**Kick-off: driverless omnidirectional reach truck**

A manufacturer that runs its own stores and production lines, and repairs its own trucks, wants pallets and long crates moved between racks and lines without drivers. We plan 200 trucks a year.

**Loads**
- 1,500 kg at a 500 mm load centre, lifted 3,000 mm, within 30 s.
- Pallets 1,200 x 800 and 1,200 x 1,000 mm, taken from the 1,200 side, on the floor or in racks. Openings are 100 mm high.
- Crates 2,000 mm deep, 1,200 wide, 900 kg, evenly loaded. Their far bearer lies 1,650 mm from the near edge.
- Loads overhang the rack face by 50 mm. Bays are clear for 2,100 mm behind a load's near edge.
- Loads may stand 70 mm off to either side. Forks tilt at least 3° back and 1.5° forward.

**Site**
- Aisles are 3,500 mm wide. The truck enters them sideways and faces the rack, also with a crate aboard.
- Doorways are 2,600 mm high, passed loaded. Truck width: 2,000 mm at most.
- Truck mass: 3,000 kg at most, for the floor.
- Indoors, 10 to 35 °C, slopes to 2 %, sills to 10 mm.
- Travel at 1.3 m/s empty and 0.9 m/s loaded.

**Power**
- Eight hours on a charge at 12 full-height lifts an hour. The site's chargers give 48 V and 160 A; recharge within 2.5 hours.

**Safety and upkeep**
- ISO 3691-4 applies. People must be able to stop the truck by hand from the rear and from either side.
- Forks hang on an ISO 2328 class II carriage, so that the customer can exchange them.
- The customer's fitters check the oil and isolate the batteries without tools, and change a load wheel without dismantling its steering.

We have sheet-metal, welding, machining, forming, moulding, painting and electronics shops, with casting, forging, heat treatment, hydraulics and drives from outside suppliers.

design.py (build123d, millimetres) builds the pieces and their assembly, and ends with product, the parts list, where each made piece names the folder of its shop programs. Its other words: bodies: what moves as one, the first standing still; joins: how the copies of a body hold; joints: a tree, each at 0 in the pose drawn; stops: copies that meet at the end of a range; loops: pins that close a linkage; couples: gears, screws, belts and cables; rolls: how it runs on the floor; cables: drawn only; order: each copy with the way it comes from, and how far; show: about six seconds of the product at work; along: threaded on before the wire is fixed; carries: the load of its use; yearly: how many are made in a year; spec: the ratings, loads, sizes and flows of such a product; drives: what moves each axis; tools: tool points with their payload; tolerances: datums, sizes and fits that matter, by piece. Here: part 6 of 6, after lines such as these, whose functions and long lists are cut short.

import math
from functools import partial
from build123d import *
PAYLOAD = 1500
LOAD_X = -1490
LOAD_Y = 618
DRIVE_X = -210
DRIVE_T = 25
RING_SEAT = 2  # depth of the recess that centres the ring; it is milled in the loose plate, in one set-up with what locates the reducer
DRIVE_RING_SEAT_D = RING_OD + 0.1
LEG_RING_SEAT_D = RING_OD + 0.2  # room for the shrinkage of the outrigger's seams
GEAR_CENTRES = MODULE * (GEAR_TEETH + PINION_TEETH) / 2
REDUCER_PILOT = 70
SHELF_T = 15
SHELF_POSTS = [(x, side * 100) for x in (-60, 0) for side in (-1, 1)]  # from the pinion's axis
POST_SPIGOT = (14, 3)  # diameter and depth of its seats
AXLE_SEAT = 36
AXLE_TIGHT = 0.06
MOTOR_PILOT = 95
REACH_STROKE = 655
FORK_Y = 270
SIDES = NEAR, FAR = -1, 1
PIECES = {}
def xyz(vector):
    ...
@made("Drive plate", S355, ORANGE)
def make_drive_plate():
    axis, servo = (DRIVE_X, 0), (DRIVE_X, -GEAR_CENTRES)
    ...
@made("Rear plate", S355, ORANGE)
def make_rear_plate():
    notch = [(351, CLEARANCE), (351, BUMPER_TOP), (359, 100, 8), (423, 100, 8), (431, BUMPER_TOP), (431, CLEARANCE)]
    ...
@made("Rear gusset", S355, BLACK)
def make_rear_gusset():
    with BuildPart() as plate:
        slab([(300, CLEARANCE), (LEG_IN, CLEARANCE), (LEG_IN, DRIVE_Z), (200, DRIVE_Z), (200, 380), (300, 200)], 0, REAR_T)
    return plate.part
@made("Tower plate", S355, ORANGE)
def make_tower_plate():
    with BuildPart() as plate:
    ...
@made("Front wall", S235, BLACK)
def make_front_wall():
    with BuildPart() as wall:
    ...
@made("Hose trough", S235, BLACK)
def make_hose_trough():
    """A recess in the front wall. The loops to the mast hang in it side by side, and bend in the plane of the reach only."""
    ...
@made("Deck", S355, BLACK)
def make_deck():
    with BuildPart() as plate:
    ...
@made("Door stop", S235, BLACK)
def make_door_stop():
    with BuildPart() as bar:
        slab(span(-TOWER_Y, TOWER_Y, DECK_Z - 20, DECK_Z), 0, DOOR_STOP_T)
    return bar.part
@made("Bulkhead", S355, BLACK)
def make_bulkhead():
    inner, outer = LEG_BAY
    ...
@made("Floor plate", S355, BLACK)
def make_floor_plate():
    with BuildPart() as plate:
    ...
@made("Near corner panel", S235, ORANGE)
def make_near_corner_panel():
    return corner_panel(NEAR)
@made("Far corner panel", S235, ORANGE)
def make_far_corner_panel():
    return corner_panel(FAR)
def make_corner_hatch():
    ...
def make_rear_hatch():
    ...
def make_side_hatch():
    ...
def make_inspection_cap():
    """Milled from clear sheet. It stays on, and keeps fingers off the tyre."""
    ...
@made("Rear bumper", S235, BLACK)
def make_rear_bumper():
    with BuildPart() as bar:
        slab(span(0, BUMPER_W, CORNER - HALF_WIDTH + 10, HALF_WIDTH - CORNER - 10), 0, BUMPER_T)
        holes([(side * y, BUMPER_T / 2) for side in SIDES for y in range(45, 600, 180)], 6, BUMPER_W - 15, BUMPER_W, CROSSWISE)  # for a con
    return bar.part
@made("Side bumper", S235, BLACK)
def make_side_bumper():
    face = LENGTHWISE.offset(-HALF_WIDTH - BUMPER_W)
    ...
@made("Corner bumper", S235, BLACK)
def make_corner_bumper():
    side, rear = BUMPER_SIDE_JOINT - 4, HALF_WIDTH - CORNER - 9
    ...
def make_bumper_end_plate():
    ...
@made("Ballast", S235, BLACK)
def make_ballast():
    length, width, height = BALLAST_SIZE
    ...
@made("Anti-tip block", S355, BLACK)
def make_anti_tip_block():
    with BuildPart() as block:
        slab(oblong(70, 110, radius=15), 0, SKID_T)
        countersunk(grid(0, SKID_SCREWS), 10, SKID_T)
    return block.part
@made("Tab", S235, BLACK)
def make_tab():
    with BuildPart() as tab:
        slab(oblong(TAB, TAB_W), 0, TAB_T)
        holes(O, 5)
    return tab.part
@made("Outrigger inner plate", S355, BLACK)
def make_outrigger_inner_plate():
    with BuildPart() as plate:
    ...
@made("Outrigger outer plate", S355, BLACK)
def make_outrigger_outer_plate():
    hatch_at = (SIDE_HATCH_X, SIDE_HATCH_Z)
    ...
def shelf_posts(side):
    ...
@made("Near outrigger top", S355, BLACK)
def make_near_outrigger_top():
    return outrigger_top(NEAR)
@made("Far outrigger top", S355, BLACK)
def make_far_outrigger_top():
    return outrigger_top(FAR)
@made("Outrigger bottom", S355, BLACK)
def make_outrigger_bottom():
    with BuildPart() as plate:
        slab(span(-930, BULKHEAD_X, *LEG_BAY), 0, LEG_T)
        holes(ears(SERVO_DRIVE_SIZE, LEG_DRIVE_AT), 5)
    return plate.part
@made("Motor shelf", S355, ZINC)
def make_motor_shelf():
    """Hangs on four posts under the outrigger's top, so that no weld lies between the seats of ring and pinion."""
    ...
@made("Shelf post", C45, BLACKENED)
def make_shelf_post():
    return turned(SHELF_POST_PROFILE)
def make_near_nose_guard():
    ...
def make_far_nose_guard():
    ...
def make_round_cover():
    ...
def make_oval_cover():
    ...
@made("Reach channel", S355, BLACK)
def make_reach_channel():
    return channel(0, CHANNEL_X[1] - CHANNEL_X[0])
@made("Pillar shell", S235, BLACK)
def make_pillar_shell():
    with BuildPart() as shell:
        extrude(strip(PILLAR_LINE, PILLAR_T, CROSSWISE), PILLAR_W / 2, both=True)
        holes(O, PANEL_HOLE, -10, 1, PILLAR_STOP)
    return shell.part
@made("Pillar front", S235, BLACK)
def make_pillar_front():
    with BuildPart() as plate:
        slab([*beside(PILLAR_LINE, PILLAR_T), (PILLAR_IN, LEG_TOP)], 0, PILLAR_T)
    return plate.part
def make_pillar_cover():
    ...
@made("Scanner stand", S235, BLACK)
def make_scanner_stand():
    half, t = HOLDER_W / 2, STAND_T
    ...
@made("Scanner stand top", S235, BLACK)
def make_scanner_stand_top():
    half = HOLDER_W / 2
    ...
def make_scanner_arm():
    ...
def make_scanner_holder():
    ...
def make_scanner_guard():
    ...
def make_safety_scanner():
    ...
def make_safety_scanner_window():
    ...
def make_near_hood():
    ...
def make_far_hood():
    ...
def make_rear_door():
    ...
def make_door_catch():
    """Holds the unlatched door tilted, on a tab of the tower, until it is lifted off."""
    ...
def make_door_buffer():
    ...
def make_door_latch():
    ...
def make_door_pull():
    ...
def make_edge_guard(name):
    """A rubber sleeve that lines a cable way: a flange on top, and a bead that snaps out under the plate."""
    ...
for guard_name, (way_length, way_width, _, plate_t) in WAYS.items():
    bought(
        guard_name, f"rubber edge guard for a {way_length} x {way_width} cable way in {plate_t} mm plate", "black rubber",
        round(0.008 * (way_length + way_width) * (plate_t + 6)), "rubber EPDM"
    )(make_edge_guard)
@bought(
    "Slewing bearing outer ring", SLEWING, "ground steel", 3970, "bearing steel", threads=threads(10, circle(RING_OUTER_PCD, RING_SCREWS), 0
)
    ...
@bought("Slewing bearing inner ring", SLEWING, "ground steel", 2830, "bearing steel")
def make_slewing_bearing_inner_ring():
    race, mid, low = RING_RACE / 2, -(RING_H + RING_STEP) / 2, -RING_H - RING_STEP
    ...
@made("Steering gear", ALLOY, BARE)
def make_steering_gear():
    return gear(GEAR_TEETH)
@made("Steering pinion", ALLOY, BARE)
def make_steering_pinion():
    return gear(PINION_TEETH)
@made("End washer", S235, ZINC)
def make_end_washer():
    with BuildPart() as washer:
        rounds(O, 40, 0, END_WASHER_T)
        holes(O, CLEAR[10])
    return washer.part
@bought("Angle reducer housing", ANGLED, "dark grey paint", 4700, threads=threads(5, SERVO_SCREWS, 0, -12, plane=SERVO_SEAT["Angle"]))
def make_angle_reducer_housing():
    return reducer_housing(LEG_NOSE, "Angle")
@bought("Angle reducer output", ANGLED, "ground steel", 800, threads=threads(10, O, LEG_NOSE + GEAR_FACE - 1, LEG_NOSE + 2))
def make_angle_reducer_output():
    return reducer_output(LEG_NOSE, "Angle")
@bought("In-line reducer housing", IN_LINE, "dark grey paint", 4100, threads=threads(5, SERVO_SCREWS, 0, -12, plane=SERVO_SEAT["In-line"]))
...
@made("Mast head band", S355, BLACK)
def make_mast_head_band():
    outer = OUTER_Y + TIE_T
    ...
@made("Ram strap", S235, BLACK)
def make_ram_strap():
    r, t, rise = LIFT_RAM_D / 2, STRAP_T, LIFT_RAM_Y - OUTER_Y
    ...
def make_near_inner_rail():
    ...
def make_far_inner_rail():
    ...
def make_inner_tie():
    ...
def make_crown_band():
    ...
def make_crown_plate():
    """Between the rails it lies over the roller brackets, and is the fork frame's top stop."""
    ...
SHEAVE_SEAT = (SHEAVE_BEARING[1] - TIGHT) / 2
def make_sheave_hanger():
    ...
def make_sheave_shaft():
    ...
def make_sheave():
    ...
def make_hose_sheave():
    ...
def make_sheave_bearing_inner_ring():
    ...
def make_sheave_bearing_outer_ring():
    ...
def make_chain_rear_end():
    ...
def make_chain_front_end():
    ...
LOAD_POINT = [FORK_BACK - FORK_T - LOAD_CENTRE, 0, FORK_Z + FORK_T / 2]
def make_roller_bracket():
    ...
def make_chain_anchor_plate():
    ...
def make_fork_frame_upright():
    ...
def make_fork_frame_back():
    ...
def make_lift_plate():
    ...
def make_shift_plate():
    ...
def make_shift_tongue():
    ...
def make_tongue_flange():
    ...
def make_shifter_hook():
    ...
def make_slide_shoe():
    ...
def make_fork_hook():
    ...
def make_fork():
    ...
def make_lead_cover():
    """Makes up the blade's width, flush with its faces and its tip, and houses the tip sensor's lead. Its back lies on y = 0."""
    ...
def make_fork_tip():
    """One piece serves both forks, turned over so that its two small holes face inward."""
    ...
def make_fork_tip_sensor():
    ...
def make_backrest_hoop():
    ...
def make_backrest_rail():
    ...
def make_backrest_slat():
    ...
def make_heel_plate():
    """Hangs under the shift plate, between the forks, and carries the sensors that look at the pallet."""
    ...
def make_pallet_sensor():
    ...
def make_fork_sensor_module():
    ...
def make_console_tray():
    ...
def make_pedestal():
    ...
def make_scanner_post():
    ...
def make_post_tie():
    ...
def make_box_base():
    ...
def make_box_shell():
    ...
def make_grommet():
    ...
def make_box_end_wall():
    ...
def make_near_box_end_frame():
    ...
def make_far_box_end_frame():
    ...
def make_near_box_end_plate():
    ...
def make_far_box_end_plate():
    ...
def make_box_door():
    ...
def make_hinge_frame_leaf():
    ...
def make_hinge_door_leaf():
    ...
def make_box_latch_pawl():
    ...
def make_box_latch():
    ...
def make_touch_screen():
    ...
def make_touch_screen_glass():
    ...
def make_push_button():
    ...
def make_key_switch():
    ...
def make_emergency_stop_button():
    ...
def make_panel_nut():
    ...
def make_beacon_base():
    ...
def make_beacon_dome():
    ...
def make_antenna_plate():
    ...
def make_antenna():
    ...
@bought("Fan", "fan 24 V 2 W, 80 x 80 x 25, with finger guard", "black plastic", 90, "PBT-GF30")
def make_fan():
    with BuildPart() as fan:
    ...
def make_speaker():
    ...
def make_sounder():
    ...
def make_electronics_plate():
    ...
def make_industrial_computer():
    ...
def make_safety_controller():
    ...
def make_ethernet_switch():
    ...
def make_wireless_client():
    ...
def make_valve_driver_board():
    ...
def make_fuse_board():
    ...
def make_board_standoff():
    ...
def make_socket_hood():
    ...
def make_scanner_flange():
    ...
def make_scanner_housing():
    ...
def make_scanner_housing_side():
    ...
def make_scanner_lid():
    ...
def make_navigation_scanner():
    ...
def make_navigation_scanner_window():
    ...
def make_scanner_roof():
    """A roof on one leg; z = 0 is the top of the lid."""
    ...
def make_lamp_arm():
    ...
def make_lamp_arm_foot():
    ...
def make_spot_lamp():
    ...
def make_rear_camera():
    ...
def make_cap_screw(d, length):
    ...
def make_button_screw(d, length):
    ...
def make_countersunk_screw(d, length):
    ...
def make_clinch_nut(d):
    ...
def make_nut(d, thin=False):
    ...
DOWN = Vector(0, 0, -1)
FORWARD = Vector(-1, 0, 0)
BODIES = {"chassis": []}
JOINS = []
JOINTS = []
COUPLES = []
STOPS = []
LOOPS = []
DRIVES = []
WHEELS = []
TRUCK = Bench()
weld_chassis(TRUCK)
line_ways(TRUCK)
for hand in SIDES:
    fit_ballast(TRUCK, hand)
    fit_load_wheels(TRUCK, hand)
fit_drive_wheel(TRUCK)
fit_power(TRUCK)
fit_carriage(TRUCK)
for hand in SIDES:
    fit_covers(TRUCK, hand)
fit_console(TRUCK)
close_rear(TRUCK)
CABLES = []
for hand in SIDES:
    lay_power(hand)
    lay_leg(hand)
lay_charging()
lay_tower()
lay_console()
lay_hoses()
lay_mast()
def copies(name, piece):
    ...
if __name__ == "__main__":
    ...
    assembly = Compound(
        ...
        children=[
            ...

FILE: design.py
            *copies("Pivot bush", make_pivot_bush()),  # Pivot bush
            *copies("Fork height encoder", make_sensor_case()),  # Fork height encoder
            *copies("Tilt sensor", make_sensor_case()),  # Tilt sensor
            *copies("Chain rear end", make_chain_rear_end()),  # Chain rear end
            *copies("Thin nut M16", make_nut(16, thin=True)),  # Thin nut M16
            *copies("Nut M16", make_nut(16)),  # Nut M16
            *copies("Lift plate", make_lift_plate()),  # Lift plate
            *copies("Roller bracket", make_roller_bracket()),  # Roller bracket
            *copies("Chain anchor plate", make_chain_anchor_plate()),  # Chain anchor plate
            *copies("Fork frame upright", make_fork_frame_upright()),  # Fork frame upright
            *copies("Fork frame back", make_fork_frame_back()),  # Fork frame back
            *copies("Line clamp", make_line_clamp()),  # Line clamp
            *copies("Cap screw M6x30, thread lock", make_cap_screw(6, 30)),  # Cap screw M6x30, thread lock
            *copies("Shift ram barrel", make_shift_ram_barrel()),  # Shift ram barrel
            *copies("Shift ram rod", make_shift_ram_rod()),  # Shift ram rod

            *copies("Cap screw M8x30, thread lock", make_cap_screw(8, 30)),  # Cap screw M8x30, thread lock
            *copies("Shift plate", make_shift_plate()),  # Shift plate
            *copies("Heel plate", make_heel_plate()),  # Heel plate
            *copies("Shifter hook", make_shifter_hook()),  # Shifter hook
            *copies("Slide shoe", make_slide_shoe()),  # Slide shoe
            *copies("Tongue flange", make_tongue_flange()),  # Tongue flange
            *copies("Shift tongue", make_shift_tongue()),  # Shift tongue
            *copies("Float bush", make_float_bush()),  # Float bush
            *copies("Cap screw M12x80, thread lock", make_cap_screw(12, 80)),  # Cap screw M12x80, thread lock
            *copies("Pallet camera", make_pallet_sensor()),  # Pallet camera
            *copies("Cap screw M5x10, nylon patch", make_cap_screw(5, 10)),  # Cap screw M5x10, nylon patch
            *copies("Pallet switch", make_pallet_sensor()),  # Pallet switch
            *copies("Fork sensor module", make_fork_sensor_module()),  # Fork sensor module
            *copies("Fork", make_fork()),  # Fork
            *copies("Fork hook", make_fork_hook()),  # Fork hook
            *copies("Fork tip", make_fork_tip()),  # Fork tip
            *copies("Fork tip sensor", make_fork_tip_sensor()),  # Fork tip sensor
            *copies("Cap screw M8x45, thread lock", make_cap_screw(8, 45)),  # Cap screw M8x45, thread lock
            *copies("Lead cover", make_lead_cover()),  # Lead cover
            *copies("Countersunk screw M5x20, nylon patch", make_countersunk_screw(5, 20)),  # Countersunk screw M5x20, nylon patch
            *copies("Cap screw M8x35, thread lock", make_cap_screw(8, 35)),  # Cap screw M8x35, thread lock
            *copies("Backrest hoop", make_backrest_hoop()),  # Backrest hoop
            *copies("Backrest rail", make_backrest_rail()),  # Backrest rail
            *copies("Backrest slat", make_backrest_slat()),  # Backrest slat
            *copies("Cap screw M10x30, thread lock", make_cap_screw(10, 30)),  # Cap screw M10x30, thread lock
            *copies("Chain front end", make_chain_front_end()),  # Chain front end
            *copies("Crown plate", make_crown_plate()),  # Crown plate
            *copies("Crown band", make_crown_band()),  # Crown band
            *copies("Near inner rail", make_near_inner_rail()),  # Near inner rail
            *copies("Far inner rail", make_far_inner_rail()),  # Far inner rail
            *copies("Inner tie", make_inner_tie()),  # Inner tie
            *copies("Sheave shaft", make_sheave_shaft()),  # Sheave shaft
            *copies("Hose sheave", make_hose_sheave()),  # Hose sheave
            *copies("Sheave bearing inner ring", make_sheave_bearing_inner_ring()),  # Sheave bearing inner ring
            *copies("Sheave bearing outer ring", make_sheave_bearing_outer_ring()),  # Sheave bearing outer ring
            *copies("Sheave hanger", make_sheave_hanger()),  # Sheave hanger
            *copies("Sheave", make_sheave()),  # Sheave
            *copies("Sheave circlip", make_sheave_circlip()),  # Sheave circlip
            *copies("Countersunk screw M12x60, thread lock", make_countersunk_screw(12, 60)),  # Countersunk screw M12x60, thread lock
            *copies("Cap screw M12x100, thread lock", make_cap_screw(12, 100)),  # Cap screw M12x100, thread lock
            *copies("Reach ram barrel", make_reach_ram_barrel()),  # Reach ram barrel
            *copies("Reach ram rod", make_reach_ram_rod()),  # Reach ram rod
            *copies("Battery", make_battery()),  # Battery
            *copies("Emergency stop button", make_emergency_stop_button()),  # Emergency stop button
            *copies("Panel nut", make_panel_nut()),  # Panel nut
            *copies("Pillar cover", make_pillar_cover()),  # Pillar cover
            *copies("Button screw M5x8, nylon patch", make_button_screw(5, 8)),  # Button screw M5x8, nylon patch
            *copies("Round cover", make_round_cover()),  # Round cover
            *copies("Countersunk screw M5x16, nylon patch", make_countersunk_screw(5, 16)),  # Countersunk screw M5x16, nylon patch
            *copies("Oval cover", make_oval_cover()),  # Oval cover
            *copies("Side hatch", make_side_hatch()),  # Side hatch
            *copies("Button screw M5x10, nylon patch", make_button_screw(5, 10)),  # Button screw M5x10, nylon patch
            *copies("Corner hatch", make_corner_hatch()),  # Corner hatch
            *copies("Rear hatch", make_rear_hatch()),  # Rear hatch
            *copies("Bumper end plate", make_bumper_end_plate()),  # Bumper end plate
            *copies("Near nose guard", make_near_nose_guard()),  # Near nose guard
            *copies("Scanner arm", make_scanner_arm()),  # Scanner arm
            *copies("Cap screw M10x20, thread lock", make_cap_screw(10, 20)),  # Cap screw M10x20, thread lock
            *copies("Scanner holder", make_scanner_holder()),  # Scanner holder
            *copies("Scanner guard", make_scanner_guard()),  # Scanner guard
            *copies("Safety scanner", make_safety_scanner()),  # Safety scanner
            *copies("Safety scanner window", make_safety_scanner_window()),  # Safety scanner window
            *copies("Button screw M4x10, nylon patch", make_button_screw(4, 10)),  # Button screw M4x10, nylon patch
            *copies("Near hood", make_near_hood()),  # Near hood
            *copies("Orange rear hatch", make_rear_hatch()),  # Orange rear hatch
            *copies("Far nose guard", make_far_nose_guard()),  # Far nose guard
            *copies("Far hood", make_far_hood()),  # Far hood
            *copies("Charging socket", make_charging_socket()),  # Charging socket
            *copies("Socket hood", make_socket_hood()),  # Socket hood
            *copies("Console tray", make_console_tray()),  # Console tray
            *copies("Pedestal", make_pedestal()),  # Pedestal
            *copies("Scanner post", make_scanner_post()),  # Scanner post
            *copies("Box base", make_box_base()),  # Box base
            *copies("Box end wall", make_box_end_wall()),  # Box end wall
            *copies("Box shell", make_box_shell()),  # Box shell
            *copies("Post tie", make_post_tie()),  # Post tie
            *copies("Scanner flange", make_scanner_flange()),  # Scanner flange
            *copies("Scanner housing", make_scanner_housing()),  # Scanner housing
            *copies("Scanner housing side", make_scanner_housing_side()),  # Scanner housing side
            *copies("Lamp arm", make_lamp_arm()),  # Lamp arm
            *copies("Lamp arm foot", make_lamp_arm_foot()),  # Lamp arm foot
            *copies("Clinch nut M4", make_clinch_nut(4)),  # Clinch nut M4
            *copies("Box base guard", make_edge_guard("Box base guard")),  # Box base guard
            *copies("Key switch", make_key_switch()),  # Key switch
            *copies("Mode button", make_push_button()),  # Mode button
            *copies("Start button", make_push_button()),  # Start button
            *copies("Reset button", make_push_button()),  # Reset button
            *copies("Beacon base", make_beacon_base()),  # Beacon base
            *copies("Beacon dome", make_beacon_dome()),  # Beacon dome
            *copies("Antenna plate", make_antenna_plate()),  # Antenna plate
            *copies("Antenna", make_antenna()),  # Antenna
            *copies("Thin nut M12", make_nut(12, thin=True)),  # Thin nut M12
            *copies("Grommet", make_grommet()),  # Grommet
            *copies("Electronics plate", make_electronics_plate()),  # Electronics plate
            *copies("Industrial computer", make_industrial_computer()),  # Industrial computer
            *copies("Safety controller", make_safety_controller()),  # Safety controller
            *copies("Wireless client", make_wireless_client()),  # Wireless client
            *copies("Ethernet switch", make_ethernet_switch()),  # Ethernet switch
            *copies("Board standoff", make_board_standoff()),  # Board standoff
            *copies("Valve driver board", make_valve_driver_board()),  # Valve driver board
            *copies("Button screw M3x6, nylon patch", make_button_screw(3, 6)),  # Button screw M3x6, nylon patch
            *copies("Fuse board", make_fuse_board()),  # Fuse board
            *copies("Cap screw M4x8, nylon patch", make_cap_screw(4, 8)),  # Cap screw M4x8, nylon patch
            *copies("Near box end frame", make_near_box_end_frame()),  # Near box end frame
            *copies("Near box end plate", make_near_box_end_plate()),  # Near box end plate
            *copies("Button screw M4x35, nylon patch", make_button_screw(4, 35)),  # Button screw M4x35, nylon patch
            *copies("Speaker", make_speaker()),  # Speaker
            *copies("Cap screw M4x12, nylon patch", make_cap_screw(4, 12)),  # Cap screw M4x12, nylon patch
            *copies("Far box end frame", make_far_box_end_frame()),  # Far box end frame
            *copies("Far box end plate", make_far_box_end_plate()),  # Far box end plate
            *copies("Sounder", make_sounder()),  # Sounder
            *copies("Box door", make_box_door()),  # Box door
            *copies("Touch screen", make_touch_screen()),  # Touch screen
            *copies("Touch screen glass", make_touch_screen_glass()),  # Touch screen glass
            *copies("Button screw M4x8, nylon patch", make_button_screw(4, 8)),  # Button screw M4x8, nylon patch
            *copies("Box latch", make_box_latch()),  # Box latch
            *copies("Box latch pawl", make_box_latch_pawl()),  # Box latch pawl
            *copies("Hinge frame leaf", make_hinge_frame_leaf()),  # Hinge frame leaf
            *copies("Hinge door leaf", make_hinge_door_leaf()),  # Hinge door leaf
            *copies("Scanner lid", make_scanner_lid()),  # Scanner lid
            *copies("Navigation scanner", make_navigation_scanner()),  # Navigation scanner
            *copies("Navigation scanner window", make_navigation_scanner_window()),  # Navigation scanner window
            *copies("Scanner roof", make_scanner_roof()),  # Scanner roof
            *copies("Spot lamp", make_spot_lamp()),  # Spot lamp
            *copies("Cap screw M8x16, thread lock", make_cap_screw(8, 16)),  # Cap screw M8x16, thread lock
            *copies("Rear camera", make_rear_camera()),  # Rear camera
            *copies("Deck guard", make_edge_guard("Deck guard")),  # Deck guard
            *copies("Inspection cap", make_inspection_cap()),  # Inspection cap
            *copies("Rear door", make_rear_door()),  # Rear door
            *copies("Door catch", make_door_catch()),  # Door catch
            *copies("Door buffer", make_door_buffer()),  # Door buffer
            *copies("Door pull", make_door_pull()),  # Door pull
            *copies("Door latch", make_door_latch()),  # Door latch
        ]
    )

product = {
    "name": "Driverless omnidirectional reach truck",
    "yearly": 200,
    "pieces": PIECES,
    "bodies": BODIES,
    "joins": JOINS,
    "joints": JOINTS,
    "stops": STOPS,
    "loops": LOOPS,
    "couples": COUPLES,
    "drives": DRIVES,
    "rolls": {"along": xyz(FORWARD), "wheels": WHEELS, "driven_by": "traction"},
    "tools": [{"on": "Fork-1", "at": LOAD_POINT, "payload_kg": PAYLOAD}],
    "cables": CABLES,
    "order": TRUCK.steps,
    "show": [
        {"move": {"drive steering": 90, "near steering": 90, "far steering": 90}, "seconds": 0.6},
        {"move": {"drive steering": 0, "near steering": 0, "far steering": 0}, "seconds": 0.6},
        {"move": {"traction": -240, "lift": 200}, "seconds": 1},
        {"move": {"lift": 1200, "side shift": 60}, "seconds": 1.2},
        {"move": {"reach": REACH_STROKE}, "seconds": 0.8},
        {"move": {"lift": 1280, "tilt": 3, "side shift": 0}, "seconds": 0.5},
        {"move": {"reach": 0}, "seconds": 0.7},
        {"move": {"lift": 200, "traction": 0}, "seconds": 1.2},
    ],
    "carries": [
        {"on": ["Fork-1", "Fork-2"], "newtons": round(9.81 * PAYLOAD)}
    ],

    "tolerances": {
        "Load wheel hub": {
            "general": "ISO 2768-mK", "features": [{"at": [HUB_SEAT, 0, side * (HUB_END - 8)], "size": "JS6", "ra": 1.6} for side in SIDES]
        },
        "Load wheel axle": {
            "general": "ISO 2768-mK",
            "features": [
                {"at": [(AXLE_SEAT + AXLE_TIGHT) / 2, 0, 0], "size": "js6", "ra": 1.6},
                *({"at": [JOURNAL, 0, side * (AXLE_END - 8)], "size": "js6", "ra": 0.8} for side in SIDES),
            ],
        },
        "Sheave": {"general": "ISO 2768-mK", "features": [{"at": [SHEAVE_SEAT, 0, 0], "size": "JS6", "ra": 1.6}]},
        "Hose sheave": {"general": "ISO 2768-mK", "features": [{"at": [SHEAVE_SEAT, 0, 0], "size": "JS6", "ra": 1.6}]},
        "Roller stub": {"general": "ISO 2768-mK", "features": [{"at": [STUB_SEAT, 0, STUB_END - 10], "size": "js6", "ra": 0.8}]},
        "Motor shelf": {
            "general": "ISO 2768-mK",
            "features": [
                {"at": [REDUCER_PILOT / 2, 0, SHELF_T / 2], "size": "H7"},
                *({"at": [x + POST_SPIGOT[0] / 2, y, SHELF_T - POST_SPIGOT[1] / 2], "size": "H8", "position": 0.05} for x, y in SHELF_POSTS),
            ],
        },
        "Drive plate": {
            "general": "ISO 2768-mK",
            "features": [
                {"at": [DRIVE_X + DRIVE_RING_SEAT_D / 2, 0, RING_SEAT / 2], "size": "H8"},
                {"at": [DRIVE_X + MOTOR_PILOT / 2, 0, DRIVE_T / 2], "size": "H7", "position": 0.05},
                {"at": [DRIVE_X + REDUCER_PILOT / 2, -GEAR_CENTRES, DRIVE_T / 2], "size": "H7", "position": 0.1},
            ],
        },
        **{
            name: {
                "general": "ISO 2768-mK",
                "features": [
                    {"at": [LOAD_X + LEG_RING_SEAT_D / 2, side * LOAD_Y, RING_SEAT / 2], "size": "H8"},
                    *({"at": [x + POST_SPIGOT[0] / 2, y, POST_SPIGOT[1] / 2], "size": "H8", "position": 0.05} for x, y in shelf_posts(side)),
                ],
            }
            for name, side in (("Near outrigger top", NEAR), ("Far outrigger top", FAR))
        },
    },
    "spec": {
        "grams": 2700000,
        "volts": 48,
        "run_hours": 8,
        "loads": [
            {"on": f"Fork-{k}", "newtons": round(9.81 * PAYLOAD / 2), "way": xyz(DOWN), "at": [LOAD_POINT[0], side * FORK_Y, LOAD_POINT[2]]}
            for k, side in enumerate(SIDES, 1)
        ],
    },
}
